Subject: Robot arm kit for technology classes

Hello,

We supply schools with technology kits and want a DC motor robot arm for pupils of 12 and up. They build it, then steer it by eye with an infrared remote. It has five motors: for turning, shoulder, elbow, wrist roll and gripper. We expect to sell 20,000 kits a year.

The arm must lift 130 g at full stretch, reach at least 320 mm from its turning axis and pick things up off its own desk. We need at least 300° of turn, 100° at the shoulder, 120° at the elbow, 300° of wrist roll and jaws that take a 40 mm object. No joint should turn faster than 60°/s, or pupils will overshoot. When a motor stops, or the power goes off, the arm must hold its pose and its load.

Pupils will drive joints against their ends and push the arm by hand. Nothing may break or need resetting. The arm must not tip over, and fingers must be kept out of the gears. We want smoke-tinted, see-through housings, and a sign of which motor is running.

The base should fit a 220 mm square, and the arm with its batteries should weigh under 2 kg. The control console stands beside it on a lead and should be no larger than an A4 sheet. The motors run on 6 V from household batteries, and a set should give 10 hours of motor running. A battery put in backwards must do no harm.

Pupils have small cross-head screwdrivers and glue. Anything that needs soldering or a press must arrive ready-built. It is used indoors, in dry classrooms.

Our aim is a works cost of 40 euros without batteries, with tooling spread over three years. Processes and suppliers are up to you.

Regards,
Purchasing, school kits

The designer's answer:

**What the arm has to carry**

1. **Load case.** The worst case is the arm level and straight with its payload. I budget 130 g for the upper arm, 120 g for the forearm and 130 g for the hand, centred about 55, 165 and 258 mm from the shoulder. The payload hangs at 358 mm. The shoulder needs 0.59 + 1.28 N × 0.358 m = 1.05 N m. The elbow, 108 mm further out, needs about 0.58 N m.

2. **Reach to the desk.** The shoulder stands 142 mm up and swings from -25° to 95°. The straight arm measures about 362 mm to the tips, which drop 362 × sin 25° = 153 mm. That is enough to touch the desk.

**Keeping it on its feet**

3. **Cells as ballast.** Four D cells lie in a cross-shaped base, one in each lobe. The nearest tipping edge runs through the feet, 82 mm from the axis. The stretched arm pulls over it with 1.05 - 5.0 N × 0.082 m = 0.64 N m. Base, tower and cells (1.20 kg) hold it with 0.97 N m. With the cells in the console, only 0.51 N m would remain and the arm would fall. Even at 320 mm of reach it would be on the point of tipping. AA cells would be lighter, and would hardly give 0.41 A for ten hours.

**Motors in the limbs, and one gearbox for all**

4. **Layout.** Each motor sits in a limb next to its joint. Motors in the base with cords would lighten the arm, but the cords would have to pass an elbow and a rolling wrist, and pupils would have to tension them.

5. **One power unit.** All five joints use the same case, lid, motor, worm, worm wheel and clutch wheel and pinion. The last gear pair varies: 8:22 gives 739:1, and 14:16 gives 307:1. This serves the price, because five separate gearboxes would need five sets of moulds. The unit is 26.4 mm square, and its lid is bevelled to fit the wrist tube's 40 mm bore.

6. **Worm first.** A train of spur gears alone would let the arm sink when the power goes off. The worm's lead angle is 4.8° and the friction angle about 7.3° (friction 0.12 on 20° flanks), so it locks. The price is efficiency: the worm passes tan 4.8° / tan 12.0° = 39%.

7. **A clutch in every unit.** Limit switches would need ten switches and their wires, and would not protect the gears from a pupil's push. A ratchet of 30 teeth with 40° flanks clicks round instead. It sits early in the train, where the torque is small. Its spring presses with 6.6 N when the teeth ride over, so it slips at 6.6 N × 4.6 mm × tan 46.8° = 32 mN m. The gripper's weaker spring sets 23 mN m.

**Five joints**

8. **Shoulder.** A 10-tooth pinion on the 45-tooth joint wheel would give 0.73 N m. That fails even at 320 mm, where the load is about 0.93 N m. A compound idler of 22 and 13 teeth brings the ratio to 5,631:1. The motor's 1 mN m × 5,631 × 20.4% overall efficiency gives 1.15 N m. The clutch slips at 1.45 N m, so the held load doesn't click through.

9. **Elbow.** Here the direct pinion is enough: 0.73 N m against 0.58 N m.

10. **Base.** The pinion rides in the tower and walks round a fixed wheel of 78 teeth. The joint gives 0.50 N m. Friction on the track and retainer takes about 0.13 N m with the arm stretched out.

11. **Wrist.** The unit lies lengthwise, so its pinion drives a 34-tooth crown on the back of the wrist collar. It gives 0.20 N m. A payload 25 mm off the axis asks 0.03 N m.

12. **Gripper.** Simple pivoted jaws, 64 mm long, would lean 18° each on a 40 mm object and tend to push it out. Two parallelograms keep the fingers parallel. A rack pushes one inner link, and toothed sectors drive the other. Each finger presses with about 5 N, so foam pads hold 130 g with a friction of 0.13 or more.

**Plastics that run on each other**

13. **Shells** are polycarbonate: clear and tough, with walls of about 2 mm (3 mm in the base and the cheeks' outer faces, 1.5 mm in the gear cases).

14. **Gears** are acetal running on nylon almost throughout. Three small gears that lift the arm (idler, elbow pinion, slow third gear) are nylon with 30% glass. The wheel loads the idler with 1.05 N m / 22.5 mm = 47 N on a 5 mm face.

15. **Bearings** are moulded and greased, which serves the price. The grease must be one that polycarbonate tolerates.

**Power, signals and wires**

16. **Console.** An infrared receiver and a processor drive five L293D bridges on three boards. The bridges are cheap but lose about 2 V, leaving 4 V for a motor. A separate box of four AA cells feeds the logic, and its switch cuts the motors too. Ten lamps show the commands, and a small lamp lights in the limb whose motor runs.

17. **Wires** run close to the joint axes, through a hollow trunnion at the shoulder and the middle of the turntable. Notched ribs grip them on both sides of every joint, so they bend only in the slack between. The base therefore has a stop at 350°.

**Making**

- Shells, gears, links, fingers and plinth: injection moulded. Three years spread the moulds over 60,000 kits, and machining this many toothed parts would not meet the price. It asks for draft, even walls and gates clear of running faces.
- Limb shells: split along the tube, with collars round two screws to line them up.
- Clutch springs: coiled stainless wire. Cell contacts: stamped spring steel, nickel-plated. Finger pads: die-cut foam. Circuit boards: etched and soldered.
- Bought: motors, steel pins, washers, clips, screws, cells, lamps, feet, battery box and remote.

**Assembly and service**

1. The works gauges the worms and presses them on, solders the lamps to the motors and the leads to the cell contacts, closes and runs the five units, and builds the console.
2. Pupils join links and fingers, lay them with rack and unit in the upper hand shell, time the sectors and close the hand.
3. They fit the wrist collar and close the forearm round it and its unit.
4. They key the elbow wheel to the forearm through the left upper arm shell, add the unit and close the arm. The shoulder wheel, elbow pinion, outer guard and hood follow.
5. They trap the arm and idler between the tower's core and its left cheek, add the right cheek, screw the tower to the turntable and mount it on the base.
6. Retainer, junction board, harness, contacts, cells, floor and feet follow, in that order. The harness's other end is then plugged in and clipped under the console.

Four screws in the floor open the battery bay. A hole in the forearm reaches the collar's screw, so the hand comes off without opening the forearm, though its motor's wires still lead to the base. A worn unit is changed whole.

**Check against the brief**

The model doesn't yet have four changes that are due before release: it has no desk clamp, its hand shells leave the sectors within a finger's reach, most of its shells are not yet specified as clear, and its logic supply is likely to give out before ten hours.

- 130 g at full stretch: to be tested. Shoulder torque has only 9% in hand on paper, at an assumed friction.
- Reach: met, 362 mm, or 354 mm with the jaws wide open; the tips touch the desk.
- Ranges: met: 350°, 120°, 135°, 340°, and 50 mm between the pads.
- Speed: met by calculation. The wrist is fastest, at 8,300 rpm / 1,045 = 48°/s unloaded, or 52°/s on fresh cells of 1.6 V. That is to be measured, as a lightly loaded bridge loses less than 2 V.
- Holding the pose: met while friction stays above about 0.08; to be tested with run-in, greased worms.
- Overload: to be tested. Driven against its end, the shoulder slips at 1.45 N m. Pushed by hand, it slips at no less than 32 mN m × 76.8 = 2.5 N m, because friction then adds to the clutch. With the 58% efficiency of the gears after it, that becomes about 4.3 N m, or 190 N on the idler's teeth. Whether the teeth bear that is to be worked out before release. The clutches' wear is to be tested too.
- Tipping: met by calculation with the payload, 0.97 against 0.64 N m. Missed under a push: (0.97 - 0.64) N m / 0.28 m = 1.2 N more, down on the stretched hand, tips it. Before release the base needs a desk clamp that holds it on every side. Its grip is to be worked out and tested, and it adds to the cost.
- Fingers and gears: missed in the hand. Joint wheels have guards, and the elbow pinion has a hood. The sectors mesh 19 mm behind a slot in the palm. A pupil's little finger could enter a slot of 10 mm, so it is only 5.2 mm high, for sectors 4 mm thick. But the links swing in windows 30 mm high, and a little finger can enter there, so the hand's shells must close off the sectors before release. How they can do so clear of the links and the rack is to be worked out. The gaps that the moving links leave are to be tested with a test finger.
- See-through housings: met only in the forearm and the upper hand shell, which have a clear smoke finish. The other shells are still specified in a plain dark one, and must become clear too. Running lamps: one for each motor; how well they show through the dark smoke tint is to be tested.
- Base: met without the clamp, 182 mm square; whether the clamp keeps within 220 mm is to be checked. Console: met, 224 × 143 mm.
- Mass: met on budget without the clamp, 1.77 kg even with the console's boards and battery box. That leaves 0.23 kg for the clamp, which is still to be weighed.
- Ten hours: to be tested. Lifting slows as the cells run down. The AA cells must give 0.15 A × 10 h = 1.5 Ah and still hold over 1.25 V each for the 5 V regulator. They are likely to fall below that sooner, so the logic's supply must be reworked, for instance with a regulator that steps both up and down, as fresh cells give over 5 V.
- Reversed cell: a fin lets only the nub reach the plus contact; to be tested with cells of several makes. In a plain AA box the other three cells would charge a reversed one, which can leak or burst. The AA box is therefore one with fins 0.9 mm high beside its plus contacts, which only a nub can pass; a reversed cell there is to be tested too.
- Tools: met; no screw is thicker than 2.6 mm. The harness clips are made for 4 mm screws, which need a larger driver, so washers fit them to 2.6 mm ones. The floor's screws need a long shank.
- Cost: not costed; parts, moulds and works labour are to be priced against the 40 euros. The shared unit, plain bearings, lack of position sensors and bought remote serve it.

Weak spots I accept: the turntable may lift 0.4 mm, which is about 1.4 mm at the tips. The right-hand shoulder and elbow journals and the turntable's track run polycarbonate on polycarbonate. This pair wears poorly, so it stays open until a greased life test, and may need acetal bushes. A driver chip would overheat if both its motors stayed stalled, so the remote runs one motor at a time.

design.py (build123d, millimetres) builds the pieces and their assembly, and ends with product, the parts list, where each made piece names the folder of its shop programs. Its other words: bodies: what moves as one, the first standing still; joins: how the copies of a body hold; joints: a tree, each at 0 in the pose drawn; holds_by: the pair that keeps a setting, or hand, or load; flexible: thin and springy; stops: copies that meet at the end of a range; loops: pins that close a linkage; couples: gears, screws, belts and cables; springs: their two ends; cables: drawn only; order: each copy with the way it comes from, and how far; show: about six seconds of the product at work; along: threaded on before the wire is fixed; beside: lies by the product; yearly: how many are made in a year; spec: the ratings, loads, sizes and flows of such a product; drives: what moves each axis; tools: tool points with their payload; tolerances: datums, sizes and fits that matter, by piece. Part 1 of 4:

FILE: design.py
"""Five-motor robot arm trainer in smoky shells, with an infrared console."""

import functools
import math

from build123d import *


# ---- Mouldings
WALL = 2
DRAFT = 1
LOW_DRAFT = 0.5
COVE, RIB_COVE = 1, 0.5  # radii of the inside corners between walls, and at the roots of ribs
SHUT_OFF = 3  # the lean of a window's edges, where the mould's halves shut on each other
PLAY, WIDE_PLAY = 0.2, 0.55  # on the diameter of a moulded plain bearing, and of the turntable's; all bearings and teeth are greased
LEAD_IN = 0.4
SCREW, SMALL_SCREW = 2.6, 2.3  # tapping screws
PILOT, SMALL_PILOT, SOFT_PILOT = 2.15, 1.95, 1.85  # the last one is for acetal
CLEAR, SMALL_CLEAR = 2.9, 2.5
BOSS, HEAD_ROOM, HEAD_TUBE = 5.8, 5.6, 8.4
SEAT = 4  # from the seam of two shells to the heads of their screws
CENTRING, CENTRING_H = 4.2, 0.9  # a collar round a screw that centres one moulding on the next
CENTRING_PLAY, CENTRING_SLACK = 0.1, 0.4  # in its seat; a slot or a loose seat has the slack too, for the scatter of shrinkage
GATE_DIMPLE = 0.6  # sinks a gate's stub under a face that runs or seats
WIRE_GRIP, WIRE_NOTCH = (1.5, 6.4), 1.8  # a rib, and its notch that pinches wires two abreast
FRICTION = 0.12  # of every greased face

# ---- Axes and pose
BASE_YAW = -8
SHOULDER_Z = 142
ELBOW = (108, -17)  # from the shoulder; the pivot hangs under the tubes' centre line
FOREARM_L = 120
SHOULDER_LIFT, ELBOW_BEND, WRIST_ROLL, LINK_ANGLE = 3, 14, -2, 31
BASE_RANGE, WRIST_RANGE = 350, 340
SHOULDER_LOW, SHOULDER_HIGH, ELBOW_RANGE = -25, 95, 135
JAW_OPENING = 50

# ---- Size 130 motor
MOTOR_D, MOTOR_FLATS, MOTOR_L, MOTOR_CAP = 20.1, 15.1, 25, 5
MOTOR_BOSS, MOTOR_BOSS_H, MOTOR_SHAFT, MOTOR_SHAFT_L = 6.1, 1.6, 2, 9
MOTOR_REAR_BOSS, MOTOR_REAR_BOSS_H = 10, 2.3  # on the plastic end cap, as on the FA-130
MOTOR_TAB, MOTOR_TAB_L = 0.33 * MOTOR_D, 3  # terminals: from the axis, and their length

# ---- Power unit: origin on the output axis in the case's face, nose toward +x
MOTOR_SKEW = -14  # keeps the case slim and centred on its output
UNIT_H, UNIT_HALF, UNIT_NOSE, UNIT_TAIL, UNIT_WALL, UNIT_BEVEL = 26.4, 13.2, 10.4, -49.3, 1.5, 3.2
WORM_Z = -14.7  # motor axis and seam of the case
WORM_D, WORM_BORE, WORM_START, WORM_L, WORM_CHAMFER, WORM_MESH, WORM_CENTRES = 6, 1.94, 3, 9, 0.8, 9.5, 8  # the bore is pressed on the plain shaft
GEAR_PIN, GEAR_BORE, GEAR_PIN_L, GEAR_CENTRES = 2, 2.12, 21.8, 10.5  # the pins are needle rollers, DIN 5402-3, which are never longer than their name
SIDE_PIN_Z, CENTRE_PIN_Z, PIN_BOSS_Z, PIN_FLOAT = -22.7, -24.6, -2.8, 0.15
FINE, MEDIUM, COARSE = 0.5, 0.7, 1  # modules
SHIFT = 0.3  # pinions are shifted out and their wheels in
WORM_WHEEL_TEETH, FIRST_STAGE, SECOND_STAGE = 20, (9, 33), (9, 33)
LAST_STAGE = {"slow": (8, 22), "fast": (14, 16)}
WORM_WHEEL_Z, CLUTCH_Z, THIRD_Z, OUTPUT_Z = -15.7, -13.3, -10.5, -7.7  # undersides of the gears
WORM_WHEEL_FACE, THIRD_FACE, OUTPUT_FACE = 1.7, 2.6, 4.8  # the clutch wheel ducks clear of the worm wheel
THIRD_RECESS, OUTPUT_RECESS = (3, 6, 0.8), {"slow": (3.2, 5.1, 2.4), "fast": (1.9, 3.7, 0.8)}  # radii and depth; the gates lie in them
RATCHET, RATCHET_Z, RATCHET_FLOOR = (3.8, 5.4), -11.95, 0.3  # radii of the clutch's teeth, their middle plane, and from there to each half's face
RATCHET_TEETH, RATCHET_FLANK, RATCHET_CREST = 30, 40, 0.85  # the crests are cut to this share of the full V
CLUTCH_SLEEVE, CLUTCH_END = 5, -21.7
CLUTCH_WASHER = (5.3, 9, 1)  # ISO 7092 M5
E_CLIP, E_CLIP_OUTER, E_CLIP_T, E_CLIP_GAP = 4, 9, 0.7, 3.2  # DIN 6799 4
SPRING_OUTER, SPRING_L = 7, 5.6
SPRINGS = {"arm": (0.6, 4, 11.3), "gripper": (0.6, 4, 9.5)}  # wire, active coils, free length: 6.2 N and 4.2 N as fitted
OUTPUT_HUB, OUTPUT_HEX, OUTPUT_STUB = 8, 5, 3.6
UNIT_SCREWS = [(-3, -10.8), (-24, 10.2), (-45, -9.2)]
UNIT_HEADS = -22.9
PINION_TEETH, PINION_SHANK = 10, 7.8
PINIONS = {"gripper": (0.5, 4.7, 4.7, 6.8), "plain": (3.2, 8.2, 6.2, 8.2), "elbow": (13.6, 18.6, 14.2, 18.6),
           "wrist": (3.2, 7.6, 6.2, 10.2), "shoulder": (10.4, 15.4, 12.2, 19.7)}  # teeth from, to; screw seat; end of the outer journal

# ---- Base
FOOT_H, BASE_SEAM, LOBE_TOP, DECK_Z, TRACK_Z = 2, 10, 43, 52, 54.5
LOBE_L, LOBE_W, LOBE_CORNER, BASE_R, TRACK_R, BASE_EDGE = 182, 87, 9, 73, 60, 3.5
BASE_WALL, BASE_DRAFT = 3, 1.5
CELL_D, CELL_L, CELL_NUB, CELL_BAY, CELL_R, CELL_Z = 33.8, 61, 1.5, 34.3, 70, 22.5  # IEC LR20
CONTACT_Y, CONTACT_Z, CONTACT_T, CONTACT_W, CONTACT_BEND = 36.9, 34, 0.25, 10, 1
CONTACT_FOOT, CONTACT_LEAF, CONTACT_TIP, CONTACT_CROWN, CONTACT_LEAN, CONTACT_FLARE = 5.2, 10.4, 4, 2, 15, 40
CELL_STOPS, CELL_STOP_X = (-31.3, 29.15), 7.1  # fins at a cell's bottom and shoulder take its knocks; only a nub reaches the contact behind the second
POLE_MARK, POLE_MARK_AT = (6, 1.2, 0.4), (11, 24)  # the bars of the raised plus and minus in each bay
FLOOR_SCREW_R, FLOOR_POST = 46, 36
BASE_WHEEL_TEETH, BASE_WHEEL_TOP, BASE_WHEEL_SCREW_R, BASE_WHEEL_SCREWS = 78, 56.8, 33.5, [-75, 45, 165]
BASE_STOP_R, BASE_STOP_T = 36, 3.1  # the fin that ends the turn
RETAINER_PLAY, RETAINER_LIP = 0.4, (1.6, 1.2)  # by which the turntable may lift; the lip that centres the ring between its three bosses
JUNCTION, JUNCTION_R, JUNCTION_Z = (50, 26), 38, 32
JUNCTION_HOLES = [(-21, 8), (21, 8)]
HARNESS_EXIT, HARNESS_Z, HARNESS_NOTCH, HARNESS_CLIP_R = 45, 15, 7, 61  # direction and height of the harness in the base's wall, its notch and its clip
CLIP_D, CLIP_W, CLIP_T, CLIP_HOLE, CLIP_REACH, CLIP_END = 5, 10, 1.2, 4.4, 10.5, 15.5  # nylon P-clip for 5 mm
CLIP_BOSS, CLIP_WASHER = 7, (3.2, 7, 0.5)  # ISO 7089 M3; it spreads a small screw's head over the clip's hole
BOARD_T = 1.6

# ---- Turntable and tower; the tower's frame is the shoulder's: x forward, y up, z to the wheels' side
TABLE_R, TABLE_Z = 58.5, 61
WELL_R, SPIGOT_R, SPIGOT_Z, RETAINER_SCREW_R = 26, 28, 42, 23.5
RETAINER_SCREWS, RETAINER_GRIP = [-90, 20, 150], (10.5, 16.2)  # uneven, so that it fits one way only; the radii of its notch for the wires
TABLE_SLOT_R, TABLE_SLOT_ANGLE = 55, -55
TOWER_HALF, CHEEK_R, TOWER_FRONT, TOWER_BACK_R = 48.5, 24, 28.5, 57.5
FLOOR = TABLE_Z - SHOULDER_Z
BACK_STEP, BACK_END = (-25.5, -36), (-54, -52)  # housing over the base drive
CORE_FRONT, CORE_PLATE, CORE_BRIM = 20.6, 17, -18
LEFT_CHEEK_RIM, LEFT_CHEEK_STEP = 27.3, -33
CHEEK_PLATE, CHEEK_RIB, CHEEK_COVE = 3, 1.4, 0.6
CHEEK_GATE_Y, CHEEK_GATE = -62, (5, 1.5)  # a flat land for the gate, on the round back at the rim
RIGHT_CHEEK_RIBS, RIGHT_CHEEK_RIB_H = [-24, -52], 2  # behind its front wall
STOP_PEG, STOP_PEG_R, STOP_PEG_ANGLE = 4.4, 17.5, 45  # on the upper arm, in a slot of the tower
CHEEK_FEET = [(23.5, 43.5), (-48.5, 22.5)]  # x and z of the screws from under the turntable
LEFT_CHEEK_SCREWS, RIGHT_CHEEK_SCREWS = [(13.5, -46), (-30, -62)], [(21.3, -43), (-15, -9)]
IDLER_TEETH, IDLER_ANGLE, IDLER_HUB, IDLER_RECESS = (13, 22), -100, 6.4, (3.2, 7, -3)  # its teeth on the wheel and on the pinion
IDLER_PIN, IDLER_PIN_L, IDLER_PIN_Z, IDLER_PIN_FLOAT = 3, 26, 13.5, 0.6  # the float takes the pin's longest size
LIGHT_WIRE_HOLE = (12, -37)
BASE_DRIVE_ANGLE = 45

# ---- Joint wheels; z from the limb's side face
WHEEL_TEETH, WHEEL_FACE, GUARD_R, GUARD_T, GUARD_Z = 45, (2.5, 7.5), 23.2, 1.5, (0.7, 7.8)
GUARD_PEG, GUARD_PEG_R = 2.4, 13
GUARD_RELIEF_R, GUARD_RELIEF_MARGIN = 20.9, 13  # where the idler passes the shoulder's outer guard
JOURNAL, JOURNAL_L, WHEEL_HEX, WHEEL_HEX_L, WHEEL_BORE, WHEEL_GATE_R = 16, 7.5, 12, 6, 12, 3.6

# ---- Upper arm and forearm
UPPER_R, UPPER_SIDE, UPPER_REAR, UPPER_NOSE, UPPER_BLEND = 28, 26.5, 27.3, 113, 0.8
NECK_SIDE, NECK_HALF, TRUNNION = 17.5, 20.5, 20
EAR_R, FORK_SIDE, FORK_ROOT, FORK_TOP = 15, 19.5, 85, 19
ELBOW_DRIVE_ANGLE = 150
UPPER_SCREWS = [(103, 20.5), (-16.5, 0), (37, 20.5), (60, -22)]  # the first centres the shells, and the second clocks them
UPPER_RIBS = [62, 82.5]
HOOD_R, HOOD_H, HOOD_WALL, HOOD_LUG = 9, 11.5, 1.6, 1.5
HOOD_BACK, HOOD_SCREW, HOOD_PEG = (-7, 4.2), (-19.5, 3), (-17.5, 9.5)
FORE_R, FORE_MOUTH, FORE_LIP, FORE_HEEL = 25.5, 1, 1, [(6.5, 46), (18.5, -12)]
TONGUE_R, TONGUE_SIDE = 14, 19
FORE_SCREWS = [(35, 19), (84, -19), (42, -19), (84, 19)]  # x, and y from the tube's axis; the first centres the shells, and the second clocks them
FORE_RIBS = [48, 77]
WRIST_DRIVE_X = -34.5  # from the hand's origin
WRIST_DRIVE_STOP = (1.7, 12.2, 1)  # two rounded ribs at the unit's nose
COLLAR_ACCESS = 6  # a driver reaches the collar's screw when the hand is rolled a quarter turn

# ---- Hand: origin in the forearm's mouth, x forward, z out of the palm
COLLAR_R, COLLAR_NOSE_R, COLLAR_FRONT, COLLAR_STEP, COLLAR_BACK, COLLAR_SCREW_X = 23.2, 22.2, 3, -1.3, -22.5, -10
CROWN_TEETH, CROWN_RING, CROWN_RISE = 34, (16.8, 19.2), 0.2
WRIST_R, WRIST_FLAT, WRIST_SPIGOT_R, WRIST_END = 22, 19.2, 20.6, -19.9
PALM_BACK, PALM_BACK_HALF, PALM_SIDE, PALM_ARC_X, PALM_ARC_R, PALM_HALF_T, PALM_WINDOW = 45, 24, (63.5, 35.5), 47, 38, 17, 57.8
PALM_SCREW = (54.3, 21.3)
SEAM_TAB, SEAM_TAB_T, SEAM_TAB_H = (14, 22), 1.3, 3  # on both sides of the upper shell; they line up the lower one
INNER_PIVOT, OUTER_PIVOT = (66, 19.5), (63, 29.5)
LINK_L, LINK_R, LINK_HALF_T, LINK_PLATE, LINK_WEB_L, LINK_BULGE, PIVOT = 32, 4.6, 14.8, 2.2, 21, 2.4, 3.6
PIN_HEAD, PIN_SINK, PIN_BARB, PIN_SLIT = 4.6, 1.1, 4.3, (1, 10)  # of the links' pins
SECTOR_TEETH, SECTOR_SPAN, SECTOR_HALF_T, CRANK_R, CRANK_ANGLE, CRANK_PEG = 39, (-141, -73), 2, 15, -106, 3.4
FINGER_HALF_T, FINGER_PAD, FINGER_HEEL, FINGER_L, FINGER_RIBS = 7, -15.5, 14, 36, [-8.5, -3, 2.5]
PAD_T, PAD_W, PAD_CORNER, FINGER_TOE = 1.5, 13.6, 1.5, 1.2  # foam facings; the tips are toed in by the angle that the pivots' play gives under load
PIVOT_PLAY = 0.12
GRIP_DRIVE = (30, 0, 10.2)
RACK_Z, RACK_T, RACK_BACK, RACK_TAIL, RACK_HEAD = 10.7, 4, -10.5, -48, 4.2

# ---- Motion lights: where the flange of each rests in its shell, and the way its bulb points
LIGHTS = {"gripper": (19, 0, 15.4, 1), "wrist": (62, 22.5, -19, -1), "elbow": (104, 11, 18.3, 1), "shoulder": (18, -17, 42, 1), "base": (26, -22.4, 65.5, -1)}
LIGHT_SEAT = 3.1  # a dab of silicone holds the bulb, and peels off when a unit is changed

# ---- Wire grips on both sides of each joint: x, y and z of the tip in their shell, the way to the wall, the wires' direction, and their pairs
GRIPS = {"hand": (-16, 5, 10.6, 1, 180, 2), "wrist": (87.5, 17, -13.5, -1, 180, 1), "heel": (24, 11, -0.5, -1, 180, 2), "elbow": (92, 13.3, 0.5, 1, 180, 2),
         "neck": (20, 4, 0.5, 1, 180, 3), "brim": (0, -19, -33, 1, -90, 3), "base": (40, -22, 26, 1, 45, 5)}

# ---- Console: origin at its front left corner
CONSOLE_AT, CONSOLE_YAW, CONSOLE = (101.5, -110.5), -1, (224, 143, 24)
LAMPS = {"base": [(23, 31, "green"), (66, 20, "red")], "shoulder": [(34, 54, "blue"), (68, 29, "red")], "elbow": [(53, 62, "yellow"), (83, 38, "white")],
         "wrist": [(80, 73, "red"), (97, 45, "blue")], "gripper": [(106, 81, "green"), (120, 58, "yellow")]}  # one for each way of each motor
POWER_LAMP, LAMP_SEAT, POWER_LAMP_SEAT = (145, 86), 5, 3
BOX, BOX_AT, BOX_SWITCH, SWITCH_TRAVEL = (64, 68, 18.5), (189, 38), (20, 28), 3
PROCESSOR, PROCESSOR_AT, PROCESSOR_LIFT = (52, 66), (185, 106.5), 2.5
PROCESSOR_HOLES = [(-22, 29), (22, -29)]
DRIVER, DRIVER_AT, DRIVER_DROP = (46, 40), [(30, 112), (80, 112), (130, 112)], 6
DRIVER_HOLES = [(-19, 16), (19, -16)]
WIRE_SLOTS = [(156.5, 162.5, 75.5, 106.5), (207.5, 213.5, 84, 99)]
CONSOLE_NOTCH, CONSOLE_HARNESS_Z = 180, 6
PIN_PITCH, CELLS_PITCH = 2, 2.5
JUNCTION_PLUGS = {"harness": ((-11, 6), 0), "cells": ((18, -7.5), 0),
                  **{name: ((7.4 * k - 20, -7.5), 0) for k, name in enumerate(("gripper", "wrist", "elbow", "shoulder", "base"))}}
DRIVER_PLUGS = {"logic": ((-5, 15), 0), "supply": ((18, -3), 90), "motors": ((-3, -15), 0), "lamps": ((-18, -9), 90)}
PROCESSOR_PLUGS = {"battery": ((-21, 14), 90), "driver 1": ((-21, -13), 90), "driver 2": ((-21, -29), 90), "driver 3": ((20, -20), 90)}
WIRE, HARNESS_WIRE, SLEEVE_D, SLEEVE_L = 1, 1.3, 5.5, 17
HARNESS = [(57, 80, 24), (58, 100, 20), (72, 92, 5), (73, 60, 6), (83, 58, 53), (101, 58, 89), (118, 58, 89), (141, 58, 64), (176, 58, 31), (196, 60, 20), (217, 68, 12), (233, 70, 12),
           (262, 62, 12), (249, 56, 9), (214, 55, 10), (216, 45, 21), (282, 42, 21)]  # its way from the base to the console
SLEEVE_LEGS = [4, 7, 11, 15]
REMOTE, REMOTE_AT, REMOTE_YAW = (178, 44, 16), (209, -171), -5


# ---- Worked-out sizes
def sin(degrees):
    return math.sin(math.radians(degrees))


def cos(degrees):
    return math.cos(math.radians(degrees))


def tan(degrees):
    return math.tan(math.radians(degrees))


def polar(radius, angle, centre=(0, 0)):
    return (centre[0] + radius * cos(angle), centre[1] + radius * sin(angle))


PIN_A = polar(GEAR_CENTRES, 180 + MOTOR_SKEW)
MOTOR_PLAN = Rot(0, 0, MOTOR_SKEW) * Pos(-GEAR_CENTRES - WORM_MESH, -WORM_CENTRES)  # x along the shaft, from the can's front
WORM_LEAD = math.pi * FINE
RATCHET_H = RATCHET[1] * tan(180 / RATCHET_TEETH) * tan(RATCHET_FLANK) * RATCHET_CREST  # by which the clutch wheel ducks
CLUTCH_FLANGE_Z = THIRD_Z - 0.2
WASHER_Z = CLUTCH_Z - SPRING_L - CLUTCH_WASHER[2]
AXIS_Y = -ELBOW[1]  # the forearm's centre line over the elbow
ELBOW_DRIVE = (*polar((WHEEL_TEETH + PINION_TEETH) * COARSE / 2, ELBOW_DRIVE_ANGLE, ELBOW), UPPER_SIDE + WHEEL_FACE[0] - PINIONS["elbow"][0])
WRIST_DRIVE = (FOREARM_L + WRIST_DRIVE_X, AXIS_Y, UNIT_H / 2)
IDLER_AT = polar((WHEEL_TEETH + IDLER_TEETH[0]) * COARSE / 2, IDLER_ANGLE)
IDLER_FACE = [CORE_PLATE + z - NECK_SIDE for z in PINIONS["shoulder"][:2]]  # of its large gear, beyond the wheel's guard
IDLER_TOP, IDLER_LAND = IDLER_FACE[1] + 0.4, WHEEL_FACE[1] + 1  # the bore is straight up to the land's end
SHOULDER_DRIVE = (IDLER_AT[0], IDLER_AT[1] - (IDLER_TEETH[1] + PINION_TEETH) * COARSE / 2, CORE_PLATE)
BASE_DRIVE = (*polar((BASE_WHEEL_TEETH + PINION_TEETH) * COARSE / 2, BASE_DRIVE_ANGLE), TABLE_Z)
RACK_LINE = -(PINION_TEETH / 2 + SHIFT) * COARSE
LINK_SHUT = math.degrees(math.asin((-FINGER_PAD - INNER_PIVOT[1]) / LINK_L))
LINK_OPEN = math.degrees(math.asin((-FINGER_PAD - INNER_PIVOT[1] + JAW_OPENING / 2) / LINK_L))
CRANK_X = polar(CRANK_R, LINK_ANGLE + CRANK_ANGLE, INNER_PIVOT)[0]
FINGER_SPAN = (OUTER_PIVOT[0] - INNER_PIVOT[0], OUTER_PIVOT[1] - INNER_PIVOT[1])
OPEN_CRANK_X = polar(CRANK_R, LINK_OPEN + CRANK_ANGLE, INNER_PIVOT)[0]
PAD_L = FINGER_L - FINGER_HEEL - 2.2
PAD_PLACE = Pos(FINGER_L - 1.2, FINGER_PAD) * Rot(0, 0, -FINGER_TOE)  # on the tip of the pad's face
QUARTERS = [0, 90, 180, 270]


# ---- Outlines and drafted solids
def polygon(corners):
    """A face through corners (x, y) or (x, y, fillet radius)."""
    face = Face(Wire.make_polygon([c[:2] for c in corners]))
    for x, y, radius in (c for c in corners if len(c) > 2):
        face = face.fillet_2d(radius, [face.vertices().sort_by_distance((x, y, 0))[0]])
    return face if face.normal_at().Z > 0 else -face


def rectangle(x0, x1, y0, y1, *radius):
    return polygon([(x0, y0, *radius), (x1, y0, *radius), (x1, y1, *radius), (x0, y1, *radius)])


def disc(radius, at=(0, 0)):
    return Pos(*at) * Face(Wire.make_circle(radius))


def hexagon(flats):
    return polygon([polar(flats / 2 / cos(30), angle) for angle in range(0, 360, 60)])


def hull(circles):
    """The face that a belt takes round circles (x, y, radius), given anticlockwise; a radius of 0 is a corner."""
    pairs = list(zip(circles, circles[1:] + circles[:1]))
    normals = [math.degrees(math.atan2(b[1] - a[1], b[0] - a[0]) - math.acos((a[2] - b[2]) / math.dist(a[:2], b[:2]))) for a, b in pairs]
    edges = []
    for k, (a, b) in enumerate(pairs):
        turn = (normals[k] - normals[k - 1]) % 360
        if a[2]:
            edges.append(Edge.make_three_point_arc(*(polar(a[2], normals[k - 1] + turn * part, a) for part in (0, 0.5, 1))))
        edges.append(Edge.make_line(polar(a[2], normals[k], a), polar(b[2], normals[k], b)))
    return Face(Wire(edges))


def inset(face, by):
    return Face(face.outer_wire().offset_2d(-by, Kind.INTERSECTION)) if by else face


def prism(face, z0, z1, draft=0):
    """The outline lies at z0 and narrows toward z1 by the draft angle; a negative angle widens it."""
    way = math.copysign(1, z1 - z0)
    solid = Solid.extrude(Pos(0, 0, z0) * face, (0, 0, z1 - z0))
    sides = [f for f in solid.faces() if abs(f.normal_at().Z) < 0.5]
    return solid.draft(sides, Plane((0, 0, z0), z_dir=(0, 0, way)), draft) if draft else solid


def peg(d, z0, z1, at=(0, 0), draft=LOW_DRAFT):
    """A round boss or hole, d across at z0, that narrows toward z1."""
    plane = Plane((at[0], at[1], z0), x_dir=(1, 0, 0), z_dir=(0, 0, z1 - z0))
    length = abs(z1 - z0)
    return Solid.make_cone(d / 2, d / 2 - length * tan(draft), length, plane) if draft else Solid.make_cylinder(d / 2, length, plane)


def turned(profile, at=(0, 0)):
    """A profile of (radius, z) or (radius, z, fillet) revolved about z."""
    return Pos(at[0], at[1]) * Solid.revolve(Plane.XZ * polygon(profile), 360, Axis.Z)


def bore(d, z0, z1, at=(0, 0), lead=LEAD_IN, draft=0):
    """A seat, d across at its mouth z0, with a lead-in there."""
    floor = d / 2 - (abs(z1 - z0) - lead) * tan(draft)
    return turned([(0, z0), (d / 2 + lead, z0), (d / 2, z0 + math.copysign(lead, z1 - z0)), (floor, z1), (0, z1)], at)


def spigot(d, z0, z1, at=(0, 0), lead=LEAD_IN, draft=0):
    """A journal, d across at its root z0, with a lead-in at its tip z1."""
    tip = d / 2 - (abs(z1 - z0) - lead) * tan(draft)
    return turned([(0, z0), (d / 2, z0), (tip, z1 - math.copysign(lead, z1 - z0)), (tip - lead, z1), (0, z1)], at)


def barrel(radius, y=0):
    """A long round along x, with its seam in the parting plane."""
    return Solid.make_cylinder(radius, 200, Plane((-50, y, 0), x_dir=(0, 1, 0), z_dir=(1, 0, 0)))


def common(first, *others):
    for other in others:
        first = first & other
    return first.solid()


def level(*heights):
    """Picks the edges that lie flat at one of these heights."""
    return lambda edge: any(all(abs((edge @ along).Z - z) < 0.01 for along in (0, 0.5, 1)) for z in heights)


def inside_corners(part, chosen=lambda edge: True):
    """Those of the chosen edges at which two faces meet in a sharp hollow corner."""
    normals = {}
    for face in part.faces():
        for edge in face.edges().filter_by(chosen):
            normals.setdefault(edge, []).append(face.normal_at(edge @ 0.5))
    return [edge for edge, pair in normals.items() if pair[0].cross(pair[-1]).dot(edge % 0.5) < -sin(30)]


def hollowed(body, room, radius=COVE):
    """A shell whose walls meet in round inside corners."""
    shell = (body - room).solid()
    return shell.fillet(radius, inside_corners(shell, lambda edge: room.distance_to(edge @ 0.5) < 0.01))


def round_window(d, x0, x1, side):
    """Half of a round opening along x, on one side of a seam at z = 0; its ends lean."""
    return common(Plane.YZ * peg(d, x0, x1, draft=0), prism(rectangle(x0, x1, -d, d), 0, side * d, SHUT_OFF))


def recess(inner, outer, depth, z):
    """A ring-shaped pocket from a gear's face at z."""
    return turned([(inner, z), (outer, z), (outer - 0.2, z + depth), (inner + 0.2, z + depth)])


def centring_collar(z, toward, at):
    return spigot(CENTRING, z, z + toward * CENTRING_H, at, 0.2)


def centring_seat(z, toward, at, slack=0):
    return bore(CENTRING + CENTRING_PLAY + slack, z, z + toward * (CENTRING_H + 0.2), at, 0.2)


def centring_slot(at, datum):
    """A seat in a left shell's seam, drawn out toward the round one at datum."""
    along, radius = math.degrees(math.atan2(datum[1] - at[1], datum[0] - at[0])), (CENTRING + CENTRING_PLAY) / 2
    slot = hull([(*polar(end * CENTRING_SLACK / 2, along, at), radius) for end in (-1, 1)])
    return prism(slot, 0, CENTRING_H + 0.2).fuse(prism(slot, 0.2, 0, -45))


def wire_grip(name, root):
    """A rib from the wall at root; wires are pressed into the notch in its tip."""
    x, y, tip, toward, angle, pairs = GRIPS[name]
    (thick, wide), half = WIRE_GRIP, WIRE_NOTCH / 2
    side = [(half + 0.5, tip), (half, tip + toward * 0.5), (half - 0.04, tip + toward * (pairs * WIRE + 0.8))]
    notch = Plane.YZ * prism(polygon([*side, *((-a, z) for a, z in side[::-1])]), -thick, thick)
    return Pos(x, y) * Rot(0, 0, angle) * (prism(rectangle(-thick / 2, thick / 2, -wide / 2, wide / 2), tip, root, -LOW_DRAFT) - notch)


def on_unit(place, point):
    return tuple((place * Pos(*point)).position)[:2]


# ---- Gear teeth: involute, 20 degrees
def tooth_half_angle(module, teeth, shift, radius, backlash=0.08):
    """Half a tooth's angle at a radius; each gear is thinned by backlash x module."""
    base = module * teeth / 2 * cos(20)
    involute = lambda a: math.tan(a) - a
    pitch = (math.pi / 2 + 2 * shift * tan(20) - backlash) / teeth
    return math.degrees(pitch + involute(math.radians(20)) - involute(math.acos(min(base / radius, 1))))


def gear(module, teeth, shift, backlash=0.08, first=0, count=None):
    """A gear's outline with fully rounded roots and a tooth at the angle first; with count, a sector of so many teeth."""
    pitch = module * teeth / 2
    root, tip = pitch + (shift - 1.25) * module, pitch + (shift + (1 if teeth > 9 else 0.9)) * module
    start = max(root + 0.6 * module, pitch * cos(20))
    flank = [(r, tooth_half_angle(module, teeth, shift, r, backlash)) for r in (start, (start + tip) / 2, tip)]
    foot, step, edges = flank[0][1], 360 / teeth, []
    for k in range(count or teeth):
        mid = first + k * step
        edges += [Edge.make_three_point_arc(*(polar(r, mid + side * a) for r, a in flank)) for side in (-1, 1)]
        edges.append(Edge.make_line(polar(tip, mid - flank[-1][1]), polar(tip, mid + flank[-1][1])))
        if k + 1 != count:
            edges.append(Edge.make_three_point_arc(polar(start, mid + foot), polar(root, mid + step / 2), polar(start, mid + step - foot)))
    if count:
        edges += [Edge.make_line((0, 0), polar(start, a)) for a in (first - foot, first + (count - 1) * step + foot)]
    face = Face(Wire(edges))
    return face if face.normal_at().Z > 0 else -face


def meshing(angle, teeth, mate_teeth, toward):
    """The angle of a gear that lies in the direction toward from one that stands at angle."""
    return toward + 180 + 180 / mate_teeth + (toward - angle) * teeth / mate_teeth


# ---- Power unit
def unit_outline():
    nose, tail = UNIT_SCREWS[0], UNIT_TAIL
    corner = UNIT_HALF + nose[1]
    plan = hull([(0, 0, UNIT_NOSE), (nose[0], -nose[1], corner), (tail, UNIT_HALF, 0), (tail, -UNIT_HALF, 0), (*nose, corner)])
    return (plan & (MOTOR_PLAN * rectangle(-MOTOR_L - 0.1 - UNIT_WALL, 60, -40, 40))).face()


def unit_body(end, wall=0):
    """Outside of the case (end = 0) or of the lid (end = -UNIT_H); with wall, the room in it."""
    body = prism(inset(unit_outline(), wall), WORM_Z, end + math.copysign(wall, WORM_Z - end), LOW_DRAFT)
    if end:
        flat, wide = UNIT_HALF - UNIT_BEVEL, 20
        bevel = polygon([(-flat, end), (flat, end), (flat + wide, end + wide), (-flat - wide, end + wide)])
        body = common(body, Plane.YZ * prism(inset(Pos(0, -0.2) * bevel, wall), -60, 20))
    return body


def motor_section(play):
    return (disc(MOTOR_D / 2 + play) & rectangle(-MOTOR_FLATS / 2 - play, MOTOR_FLATS / 2 + play, -20, 20)).face()


def motor_cradle(end):
    """Two ribs under the can and a wall at its front, from the seam to the inside of one half."""
    ribs = [prism(rectangle(x - 0.5, x + 0.5, -20, 20), WORM_Z, end, -LOW_DRAFT) for x in (-4, -17)]
    front = prism(rectangle(0.2, 1.4, -12, 4.2), WORM_Z, end, -LOW_DRAFT)
    can = Pos(-MOTOR_L, 0, WORM_Z) * (Plane.YZ * prism(motor_section(0.05), 0, MOTOR_L))
    return [MOTOR_PLAN * part for part in (*(rib - can for rib in ribs), front)]


def motor_openings(end):
    """Seats of the motor's two bosses, and the slot for a terminal."""
    side = math.copysign(1, end - WORM_Z)
    seats = [round_window(d + 0.1, x0, x1, side) for d, x0, x1 in ((MOTOR_BOSS, -1, 2), (MOTOR_REAR_BOSS, -MOTOR_L - 5, 1 - MOTOR_L))]
    slot = prism(rectangle(-MOTOR_L - 5, -MOTOR_L + 1, -1.7, 1.7), 0, side * (MOTOR_TAB + 1), SHUT_OFF)
    return [MOTOR_PLAN * Pos(0, 0, WORM_Z) * opening for opening in (*seats, slot)]


def unit_bosses(end):
    """Round the three screws, from the seam to the inside of one half; the last one fills its corner."""
    x, y = (centre + SMALL_SCREW for centre in UNIT_SCREWS[2])
    corner = polygon([(UNIT_TAIL, -UNIT_HALF), (x, -UNIT_HALF), (x, y, SMALL_SCREW), (UNIT_TAIL, y)])
    return [*(peg(2 * SMALL_SCREW, WORM_Z, end, at, -LOW_DRAFT) for at in UNIT_SCREWS[:2]), prism(corner, WORM_Z, end, -LOW_DRAFT)]


def make_gear_case():
    with BuildPart() as case:
        add(motor_cradle(-1))
        add(unit_bosses(-1))
        add(unit_body(0, UNIT_WALL / 2), mode=Mode.INTERSECT)
        add(hollowed(unit_body(0), unit_body(0, UNIT_WALL), UNIT_WALL / 2))
        add(motor_openings(0), mode=Mode.SUBTRACT)
        add([hole for at in UNIT_SCREWS for hole in (peg(SMALL_PILOT, WORM_Z, WORM_Z + 6.6, at), bore(SMALL_PILOT, 0, -6.6, at, draft=LOW_DRAFT))], mode=Mode.SUBTRACT)
        add(peg(4.4, PIN_BOSS_Z, -UNIT_WALL, PIN_A, 0))
        add(bore(OUTPUT_HUB + 0.15, -UNIT_WALL, 0, lead=0.3), mode=Mode.SUBTRACT)
        add([bore(GEAR_PIN + 0.05, PIN_BOSS_Z, SIDE_PIN_Z + GEAR_PIN_L + PIN_FLOAT, PIN_A, 0.2), peg(1.2, PIN_BOSS_Z, 0, PIN_A, 0)], mode=Mode.SUBTRACT)  # a ledge traps the pin
    return case.part


def make_gear_lid():
    end = -UNIT_H
    scallop = lambda at, r: hull([(*at, r), (at[0], math.copysign(20, at[1]), r)])
    pins = [(PIN_A, WORM_WHEEL_Z - 0.1, SIDE_PIN_Z), ((0, 0), CLUTCH_END - 0.2, CENTRE_PIN_Z)]
    with BuildPart() as lid:
        add(motor_cradle(end + 1))
        add(unit_bosses(end + 1))
        add([prism(scallop(at, 3.3), UNIT_HEADS + 1.2, end + 1, -LOW_DRAFT) for at in UNIT_SCREWS])
        add(unit_body(end, UNIT_WALL / 2), mode=Mode.INTERSECT)
        add(hollowed(unit_body(end), unit_body(end, UNIT_WALL), UNIT_WALL / 2))
        add([peg(4.8, top, end + 1, at, -DRAFT) for at, top, _ in pins])
        add([bore(GEAR_PIN + 0.05, top, floor, at, 0.3) for at, top, floor in pins], mode=Mode.SUBTRACT)
        add([peg(2.6, end, floor - 1.2, at, DRAFT) for at, _, floor in pins], mode=Mode.SUBTRACT)
        add(motor_openings(end), mode=Mode.SUBTRACT)
        add([prism(scallop(at, 2.3), UNIT_HEADS, end - 1, -DRAFT) for at in UNIT_SCREWS], mode=Mode.SUBTRACT)
        add([peg(SMALL_CLEAR, UNIT_HEADS, WORM_Z, at, -LOW_DRAFT) for at in UNIT_SCREWS], mode=Mode.SUBTRACT)
    return lid.part


def make_worm():  # one start, right-handed; a groove lies toward +x at z = 0
    root, tip, gap = WORM_D / 2 - 1.25 * FINE, WORM_D / 2 + FINE, WORM_LEAD / 4 + 0.05
    half = lambda r: gap + (r - WORM_D / 2) * tan(20)
    section = Plane.XZ * polygon([(root, -half(root)), (tip + 0.1, -half(tip + 0.1)), (tip + 0.1, half(tip + 0.1)), (root, half(root))])
    groove = Solid.sweep(section, Edge.make_helix(WORM_LEAD, WORM_LEAD, WORM_D / 2), is_frenet=True)
    with BuildPart() as worm:
        add(Rot(0, 0, 45) * turned([(0, 0), (root + 0.2, 0), (tip, WORM_CHAMFER), (tip, WORM_L - WORM_CHAMFER), (root + 0.2, WORM_L), (0, WORM_L)]))
        for turn in range(-1, math.ceil(WORM_L / WORM_LEAD) + 1):
            add(Pos(0, 0, turn * WORM_LEAD) * groove, mode=Mode.SUBTRACT)
        add(bore(WORM_BORE, 0, WORM_L, lead=0.3), mode=Mode.SUBTRACT)
    return worm.part


def make_worm_wheel():
    with BuildPart() as wheel:
        add(prism(gear(FINE, WORM_WHEEL_TEETH, 0, 0.1), WORM_WHEEL_Z, WORM_WHEEL_Z + WORM_WHEEL_FACE))
        add(prism(gear(FINE, FIRST_STAGE[0], SHIFT), WORM_WHEEL_Z + WORM_WHEEL_FACE, THIRD_Z - 0.1))
        add(bore(GEAR_BORE, WORM_WHEEL_Z, THIRD_Z, lead=0.3), mode=Mode.SUBTRACT)
    return wheel.part


def ratchet(side):
    """A ring of V teeth with no lands between them, on the clutch wheel (side = -1) or under the pinion (side = 1)."""
    sections = []
    for radius in RATCHET:
        half = radius * tan(180 / RATCHET_TEETH)
        height = half * tan(RATCHET_FLANK)
        flank = [(half, RATCHET_FLOOR), (half, height / 2), (half * (1 - RATCHET_CREST) / 2, -height * RATCHET_CREST / 2)]
        sections.append(Wire.make_polygon([(radius, y, RATCHET_Z + side * z) for y, z in (*flank, *((-y, z) for y, z in flank[::-1]))]))
    tooth = Solid.make_loft(sections, ruled=True)
    return [Rot(0, 0, 360 * (k + side / 4) / RATCHET_TEETH) * tooth for k in range(RATCHET_TEETH)]


def make_clutch_wheel():  # a spring under it holds its V teeth in the pinion's; under overload it ducks and clicks on by one tooth
    top, floor = THIRD_Z - 0.4, RATCHET_Z - RATCHET_FLOOR
    with BuildPart() as wheel:
        add(prism(gear(FINE, FIRST_STAGE[1], -SHIFT), CLUTCH_Z, top))
        add(peg(2 * RATCHET[1] + 1.4, floor, top, draft=0), mode=Mode.SUBTRACT)
        add(ratchet(-1))
        add(bore(CLUTCH_SLEEVE + 0.12, floor, CLUTCH_Z, lead=0.2), mode=Mode.SUBTRACT)
    return wheel.part


def clip_groove():
    low = WASHER_Z - E_CLIP_T - 0.05
    return turned([(E_CLIP / 2, low), (CLUTCH_SLEEVE, low), (CLUTCH_SLEEVE, WASHER_Z), (E_CLIP / 2, WASHER_Z)])


def make_clutch_pinion():  # its sleeve carries wheel, spring, washer and clip, which all turn with it
    face = RATCHET_Z + RATCHET_FLOOR
    with BuildPart() as pinion:
        add([peg(2 * RATCHET[1] + 0.3, face, CLUTCH_FLANGE_Z, draft=0), *ratchet(1)])
        add(prism(gear(FINE, SECOND_STAGE[0], SHIFT), CLUTCH_FLANGE_Z, OUTPUT_Z - 0.2))
        add([peg(3.4, OUTPUT_Z - 0.2, OUTPUT_Z, draft=0), spigot(CLUTCH_SLEEVE, face, CLUTCH_END, lead=0.3, draft=LOW_DRAFT)])
        add([clip_groove(), bore(GEAR_BORE, CLUTCH_END, OUTPUT_Z, lead=0.3)], mode=Mode.SUBTRACT)
    return pinion.part


def clutch_spring(duty):  # closed ends, at its fitted length
    with BuildPart() as spring:
        with BuildSketch():
            Circle(SPRING_OUTER / 2)
            Circle(SPRING_OUTER / 2 - SPRINGS[duty][0], mode=Mode.SUBTRACT)
        extrude(amount=SPRING_L)
    return spring.part


def make_arm_spring():
    return clutch_spring("arm")


def make_gripper_spring():
    return clutch_spring("gripper")


def third_gear(speed):
    teeth, top = LAST_STAGE[speed][0], PIN_BOSS_Z - 0.15
    with BuildPart() as third:
        add(prism(gear(FINE, SECOND_STAGE[1], -SHIFT), THIRD_Z, THIRD_Z + THIRD_FACE))
        add(prism(gear(MEDIUM, teeth, SHIFT if speed == "slow" else 0), THIRD_Z + THIRD_FACE, top))
        add(recess(*THIRD_RECESS, THIRD_Z), mode=Mode.SUBTRACT)
        add(bore(GEAR_BORE, THIRD_Z, top, lead=0.3), mode=Mode.SUBTRACT)
    return third.part


def make_slow_third_gear():
    return third_gear("slow")


def make_fast_third_gear():
    return third_gear("fast")


def output_gear(speed):  # its hub runs in the case and ends in a hexagon for the pinion
    with BuildPart() as output:
        add(prism(gear(MEDIUM, LAST_STAGE[speed][1], -SHIFT if speed == "slow" else 0), OUTPUT_Z, OUTPUT_Z + OUTPUT_FACE))
        add(peg(OUTPUT_HUB + 1.4, OUTPUT_Z + OUTPUT_FACE, -UNIT_WALL, draft=0))  # thrusts on the case
        add(spigot(OUTPUT_HUB, -UNIT_WALL, 0.5, lead=0.3))
        add(common(prism(hexagon(OUTPUT_HEX), 0.5, OUTPUT_STUB), spigot(OUTPUT_HEX + 0.9, 0, OUTPUT_STUB, lead=0.6)))
        add(recess(*OUTPUT_RECESS[speed], OUTPUT_Z), mode=Mode.SUBTRACT)
        add([bore(GEAR_BORE, OUTPUT_Z, CENTRE_PIN_Z + GEAR_PIN_L + 2 * PIN_FLOAT, lead=0.2), peg(SOFT_PILOT, OUTPUT_STUB, OUTPUT_Z)], mode=Mode.SUBTRACT)
    return output.part


def make_slow_output_gear():
    return output_gear("slow")


def make_fast_output_gear():
    return output_gear("fast")


def pinion(kind):
    start, end, seat, journal = PINIONS[kind]
    with BuildPart() as part:
        add(prism(gear(COARSE, PINION_TEETH, SHIFT), start, end))
        if start > 0.5:
            add(spigot(PINION_SHANK, start, 0.5, lead=0.2, draft=LOW_DRAFT))
        if journal > end:
            add(spigot(PINION_SHANK, end, journal, lead=0.3, draft=DRAFT))
            add(prism(rectangle(0, PINION_SHANK, -0.9, 0.9), journal - GATE_DIMPLE, journal), mode=Mode.SUBTRACT)
        add(prism(hexagon(OUTPUT_HEX + 0.1), 0.5, OUTPUT_STUB, LOW_DRAFT), mode=Mode.SUBTRACT)
        add([peg(SMALL_CLEAR, seat, OUTPUT_STUB, draft=-LOW_DRAFT), peg(4.7, seat, journal, draft=-DRAFT)], mode=Mode.SUBTRACT)
    return part.part


def make_gripper_pinion():
    return pinion("gripper")


def make_plain_pinion():
    return pinion("plain")


def make_elbow_pinion():
    return pinion("elbow")


def make_wrist_pinion():
    return pinion("wrist")


def make_shoulder_pinion():
    return pinion("shoulder")


def make_idler():  # the pinion drives its large gear, and its small one the wheel
    (low, high), foot = IDLER_FACE, CORE_PLATE + WALL - NECK_SIDE + 0.2
    with BuildPart() as idler:
        add(prism(gear(COARSE, IDLER_TEETH[0], SHIFT), WHEEL_FACE[0], low))
        add(prism(gear(COARSE, IDLER_TEETH[1], -SHIFT), low, high))
        add([peg(IDLER_HUB, foot, IDLER_TOP, draft=0), peg((IDLER_TEETH[0] + 2 * SHIFT + 2.02) * COARSE, WHEEL_FACE[1] + 0.4, low, draft=-DRAFT)])  # a shroud backs the small teeth
        add(recess(*IDLER_RECESS, high), mode=Mode.SUBTRACT)
        add([bore(IDLER_PIN + 0.12, foot, IDLER_LAND, lead=0.3), peg(IDLER_PIN + 0.12, IDLER_LAND, IDLER_TOP, draft=-LOW_DRAFT)], mode=Mode.SUBTRACT)
    return idler.part


def make_joint_wheel():
    """Shoulder and elbow wheel: its hub is the joint's journal, and a hexagon keys it to the driven limb."""
    low, high = WHEEL_FACE
    rim, hub, top, tip = WHEEL_TEETH * COARSE / 2 - 4, JOURNAL / 2, GUARD_Z[1] + GUARD_T, -JOURNAL_L - WHEEL_HEX_L
    with BuildPart() as wheel:
        add(prism(gear(COARSE, WHEEL_TEETH, -SHIFT), low, high))
        add(turned([(hub, low), (rim, low), (rim - 0.2, low + 1.3), (hub, low + 1.3)]), mode=Mode.SUBTRACT)
        add(turned([(hub, high), (rim, high), (rim - 0.2, high - 1.3), (hub, high - 1.3)]), mode=Mode.SUBTRACT)
        add([spigot(JOURNAL, low, top), spigot(JOURNAL, GUARD_Z[0] + GUARD_T, -JOURNAL_L, draft=DRAFT)])
        add([peg(JOURNAL + 2, low + 2, z, draft=DRAFT) for z in (GUARD_Z[0] + GUARD_T, GUARD_Z[1])])  # shoulders for the guards
        add(common(prism(hexagon(WHEEL_HEX), -JOURNAL_L, tip, LOW_DRAFT), spigot(14.2, 0, tip, lead=1.2)))
        add(bore(WHEEL_BORE, top, -JOURNAL_L + WALL, draft=LOW_DRAFT), mode=Mode.SUBTRACT)
        add([peg(8, -JOURNAL_L + WALL, tip + WALL, draft=DRAFT), peg(2.6, tip, tip + GATE_DIMPLE, (WHEEL_GATE_R, 0), 10)], mode=Mode.SUBTRACT)
        add([peg(CLEAR, tip, tip + WALL, draft=0), *(peg(GUARD_PEG + 0.5, low, high, polar(GUARD_PEG_R, a), 0) for a in QUARTERS)], mode=Mode.SUBTRACT)
    return wheel.part


def wheel_guard(relieved):
    """A clear disc on each side of a joint wheel keeps fingers out of the mesh; each is glued on the other's pegs, which pass through the wheel."""
    places = [polar(GUARD_PEG_R, a) for a in QUARTERS]
    first, last = IDLER_ANGLE - SHOULDER_HIGH - GUARD_RELIEF_MARGIN, IDLER_ANGLE - SHOULDER_LOW + GUARD_RELIEF_MARGIN
    with BuildPart() as guard:
        add(turned([(0, 0), (GUARD_R, 0), (GUARD_R - 0.1, GUARD_T, 0.6), (0, GUARD_T)]))
        if relieved:
            relief = Plane.XZ * rectangle(GUARD_RELIEF_R, GUARD_R + 1, 0, GUARD_T)
            add(Rot(0, 0, first) * Solid.revolve(relief, last - first, Axis.Z), mode=Mode.SUBTRACT)
        add([spigot(GUARD_PEG + 0.1, 0, GUARD_Z[0] - GUARD_Z[1], at, 0.2, LOW_DRAFT) for at in places[::2]])
        add([bore(JOURNAL + 0.15, 0, GUARD_T, lead=0.3), *(bore(GUARD_PEG + 0.12, 0, GUARD_T, at, 0.2) for at in places[1::2])], mode=Mode.SUBTRACT)
    return guard.part


def make_wheel_guard():
    return wheel_guard(False)


def make_shoulder_guard():
    return wheel_guard(True)


# ---- Seats of the motion lights
def light_boss(joint, length=12):
    *at, z, toward = LIGHTS[joint]
    return peg(5.6, z, z + toward * length, at, -LOW_DRAFT)


def light_seat(joint):
    *at, z, toward = LIGHTS[joint]
    return bore(LIGHT_SEAT, z, z + toward * 4.3, at, 0.3)

# ---- Base
def base_body(wall=0):
    """The cross of four cell lobes and the conical crown; with wall, the room in them."""
    lean = (LOBE_TOP - BASE_SEAM) * tan(BASE_DRAFT)
    lobes = prism(inset(rectangle(-LOBE_L / 2, LOBE_L / 2, -LOBE_W / 2, LOBE_W / 2, LOBE_CORNER), wall), BASE_SEAM, LOBE_TOP - wall, BASE_DRAFT)
    lobes = lobes.fillet(BASE_EDGE - wall * 0.75, lobes.faces().sort_by(Axis.Z)[-1].edges())
    crown = [(0, BASE_SEAM), (BASE_R - wall, BASE_SEAM), (BASE_R - lean - wall, LOBE_TOP + 0.5 - wall * 0.45)]
    crown += [(TRACK_R - wall * 0.4, TRACK_Z - wall), (TABLE_R - 4, DECK_Z - wall), (0, DECK_Z - wall)] if wall else [
        (TRACK_R, TRACK_Z), (TABLE_R - 3.5, TRACK_Z), (TABLE_R - 4, DECK_Z), (0, DECK_Z)]
    return lobes.fuse(Rot(0, 0, 90) * lobes, turned(crown)).solid()


JUNCTION_PLACE = Rot(0, 0, 45) * Pos(JUNCTION_R, 0, JUNCTION_Z) * Rot(0, 0, 90) * Rot(180, 0, 0)  # parts hang down
BASE_CLIP_PLACE = Rot(0, 0, HARNESS_EXIT) * Pos(HARNESS_CLIP_R, 0, HARNESS_Z + CLIP_D / 2 + CLIP_T) * Rot(0, 0, -90) * Rot(180, 0, 0)
FEET = [on_unit(Rot(0, 0, a), (LOBE_L / 2 - LOBE_CORNER, side * (LOBE_W / 2 - LOBE_CORNER))) for a in QUARTERS for side in (-1, 1)]


def cell_cradle(z0, z1):
    """Two saddles for one D cell, from z0 to the wall at z1."""
    cell = Pos(CELL_R, 0, CELL_Z) * (Plane.XZ * peg(CELL_BAY, -50, 50, draft=0))
    return [prism(rectangle(CELL_R - 16, CELL_R + 16, y - 0.6, y + 0.6), z0, z1, -LOW_DRAFT) - cell for y in (-18, 18)]


def base_notch():
    """The harness's way through the wall; it widens toward the seam."""
    notch = rectangle(BASE_R - 5, BASE_R + 1, -HARNESS_NOTCH / 2, HARNESS_NOTCH / 2)
    return Rot(0, 0, HARNESS_EXIT) * prism(notch, HARNESS_Z + HARNESS_NOTCH / 2, BASE_SEAM, -SHUT_OFF)


def make_base_shell():
    under, ceiling = DECK_Z - BASE_WALL, LOBE_TOP - BASE_WALL
    contacts = [on_unit(Rot(0, 0, a), (CELL_R, side * CONTACT_Y)) for a in QUARTERS for side in (-1, 1)]
    floor = [polar(FLOOR_SCREW_R, a) for a in QUARTERS]
    wheel = [polar(BASE_WHEEL_SCREW_R, a) for a in BASE_WHEEL_SCREWS]
    board = [on_unit(JUNCTION_PLACE, at) for at in JUNCTION_HOLES]
    clip, clip_z = on_unit(BASE_CLIP_PLACE, (CLIP_REACH, 0)), BASE_CLIP_PLACE.position.Z
    contact_bosses = [hull([(CELL_R, side * CONTACT_Y, 2.5), (CELL_R, side * LOBE_W / 2, 2.5)]) for side in (-1, 1)]
    cell_stops = [rectangle(CELL_R + CELL_STOP_X - 0.6, CELL_R + CELL_STOP_X + 0.6, *sorted((y, math.copysign(LOBE_W / 2, y)))) for y in CELL_STOPS]
    heels = [rectangle(CELL_R - CONTACT_W / 2, CELL_R + CONTACT_W / 2, *sorted((side * (CONTACT_Y + CONTACT_FOOT / 2 + 0.1), side * LOBE_W / 2))) for side in (-1, 1)]
    (long, wide, high), (across, along) = POLE_MARK, POLE_MARK_AT
    marks = [Pos(CELL_R + across, side * along) * Rot(0, 0, turn) * rectangle(-long / 2, long / 2, -wide / 2, wide / 2) for side, turn in ((-1, 0), (1, 0), (1, 90))]
    with BuildPart() as shell:
        add([Rot(0, 0, a) * rib for a in QUARTERS for rib in cell_cradle(CELL_Z + 8, TRACK_Z)])
        add([Rot(0, 0, a) * prism(boss, CONTACT_Z, TRACK_Z, -LOW_DRAFT) for a in QUARTERS for boss in contact_bosses])
        add([peg(BOSS, z, TRACK_Z, at, -LOW_DRAFT) for z, places in ((under - 5, wheel), (JUNCTION_Z, board)) for at in places])
        add([peg(BOSS + CENTRING_SLACK, FLOOR_POST, TRACK_Z, at, -LOW_DRAFT) for at in floor])
        add([Rot(0, 0, a) * prism(fin, CELL_Z, TRACK_Z, -LOW_DRAFT) for a in QUARTERS for fin in cell_stops])
        add([Rot(0, 0, a) * prism(heel, CONTACT_Z - 1.5, TRACK_Z, -LOW_DRAFT) for a in QUARTERS for heel in heels])  # they keep the contacts from turning
        add([Rot(0, 0, a) * prism(mark, ceiling - high, LOBE_TOP) for a in QUARTERS for mark in marks])
        add(wire_grip("base", TRACK_Z))
        add(prism(rectangle(-BASE_STOP_T / 2, BASE_STOP_T / 2, BASE_STOP_R, FLOOR_SCREW_R), SPIGOT_Z - WALL - 0.2, TRACK_Z, -LOW_DRAFT))
        add(peg(CLIP_BOSS, clip_z, TRACK_Z, clip, -LOW_DRAFT))
        add(base_body(BASE_WALL / 2), mode=Mode.INTERSECT)
        add(hollowed(base_body(), base_body(BASE_WALL), BASE_WALL / 2))
        add(bore(2 * (SPIGOT_R + WALL) + PLAY + WIDE_PLAY, DECK_Z, under), mode=Mode.SUBTRACT)
        add([peg(SMALL_PILOT, CONTACT_Z, ceiling + 1, at) for at in contacts], mode=Mode.SUBTRACT)
        add([peg(PILOT + 0.1, z, under, at) for z, places in ((FLOOR_POST, floor), (JUNCTION_Z, board)) for at in places], mode=Mode.SUBTRACT)
        add([peg(PILOT + 0.1, clip_z, under - 3, clip), *(peg(PILOT + 0.1, under - 5, DECK_Z, at) for at in wheel)], mode=Mode.SUBTRACT)
        add([centring_seat(FLOOR_POST, 1, at, CENTRING_SLACK) for at in floor], mode=Mode.SUBTRACT)
        add(base_notch(), mode=Mode.SUBTRACT)
    return shell.part


def base_outline():
    lobes = rectangle(-LOBE_L / 2, LOBE_L / 2, -LOBE_W / 2, LOBE_W / 2, LOBE_CORNER)
    return (lobes + Rot(0, 0, 90) * lobes + disc(BASE_R)).face()


def floor_body(wall=0):
    return prism(inset(base_outline(), wall), BASE_SEAM, FOOT_H + wall, BASE_DRAFT)


def make_base_floor():
    """The floor is the battery cover too."""
    posts = [polar(FLOOR_SCREW_R, a) for a in QUARTERS]
    with BuildPart() as floor:
        add(floor_body() - floor_body(BASE_WALL))
        add([Rot(0, 0, a) * rib for a in QUARTERS for rib in cell_cradle(BASE_SEAM, FOOT_H + 1)])
        add([peg(HEAD_TUBE, FLOOR_POST, FOOT_H + 1, at, -DRAFT) for at in posts])
        add([centring_collar(FLOOR_POST, 1, at) for at in posts])
        add([peg(HEAD_ROOM, FLOOR_POST - WALL, FOOT_H, at, -DRAFT) for at in posts], mode=Mode.SUBTRACT)
        add([peg(CLEAR, FLOOR_POST - WALL, FLOOR_POST + CENTRING_H, at, 0) for at in posts], mode=Mode.SUBTRACT)
    return floor.part


def make_cell_contact():  # origin on its screw; the foot lies under z = 0, the leaf hangs down toward +x
    t, r, drop = CONTACT_T, CONTACT_BEND, 90 - CONTACT_LEAN
    with BuildPart() as contact:
        with BuildSketch(Plane.XZ):
            with BuildLine():
                foot = Line((-CONTACT_FOOT / 2, -t / 2), (CONTACT_FOOT / 2, -t / 2))
                root = JernArc(foot @ 1, foot % 1, r + t / 2, -drop)
                leaf = Line(root @ 1, root @ 1 + (root % 1) * CONTACT_LEAF)
                crown = JernArc(leaf @ 1, leaf % 1, CONTACT_CROWN + t / 2, -CONTACT_FLARE)
                Line(crown @ 1, crown @ 1 + (crown % 1) * CONTACT_TIP)
            trace(line_width=t)
        extrude(amount=CONTACT_W / 2, both=True)
        add(peg(SMALL_CLEAR, 0, -t, draft=0), mode=Mode.SUBTRACT)
    return contact.part


def make_base_wheel():
    """Fixed in the base; the base pinion walks round it, and its sleeve is the turntable's bush."""
    bush, rim = SPIGOT_R + WIDE_PLAY / 2 - (TABLE_Z - WALL - BASE_WHEEL_TOP) * tan(DRAFT), BASE_WHEEL_TEETH * COARSE / 2 - 2.6
    web, cove, screws = DECK_Z + WALL, 0.8 * COVE, [polar(BASE_WHEEL_SCREW_R, a) for a in BASE_WHEEL_SCREWS]
    with BuildPart() as wheel:
        add(prism(gear(COARSE, BASE_WHEEL_TEETH, -SHIFT), DECK_Z, BASE_WHEEL_TOP))
        add(turned([(SPIGOT_R + WALL, BASE_WHEEL_TOP), (rim, BASE_WHEEL_TOP), (rim - 0.1, web, cove), (SPIGOT_R + WALL + 0.1, web, cove)]), mode=Mode.SUBTRACT)
        add([peg(2 * SCREW, web, BASE_WHEEL_TOP, at, -DRAFT) for at in screws], mode=Mode.SUBTRACT)  # flat seats for the heads
        add(peg(2 * (SPIGOT_R + WALL) + PLAY, DECK_Z, SPIGOT_Z + RETAINER_PLAY, draft=DRAFT))
        fillet(inside_corners(wheel.part, level(DECK_Z)), cove)
        add(bore(2 * bush, BASE_WHEEL_TOP, SPIGOT_Z, draft=DRAFT), mode=Mode.SUBTRACT)
        add([peg(CLEAR, DECK_Z, web, at, 0) for at in screws], mode=Mode.SUBTRACT)
        add(prism(rectangle(WELL_R, BASE_WHEEL_SCREW_R, -2, 2), SPIGOT_Z + RETAINER_PLAY, SPIGOT_Z + RETAINER_PLAY + GATE_DIMPLE, 45), mode=Mode.SUBTRACT)
    return wheel.part


# ---- Turntable and tower
BASE_DRIVE_PLACE = Pos(*BASE_DRIVE) * Rot(0, 0, 90) * Rot(180, 0, 0)
SHOULDER_DRIVE_PLACE = Pos(*SHOULDER_DRIVE) * Rot(0, 0, 90)
FEET_ON_TABLE = [(side * z, -x) for side in (-1, 1) for x, z in CHEEK_FEET]
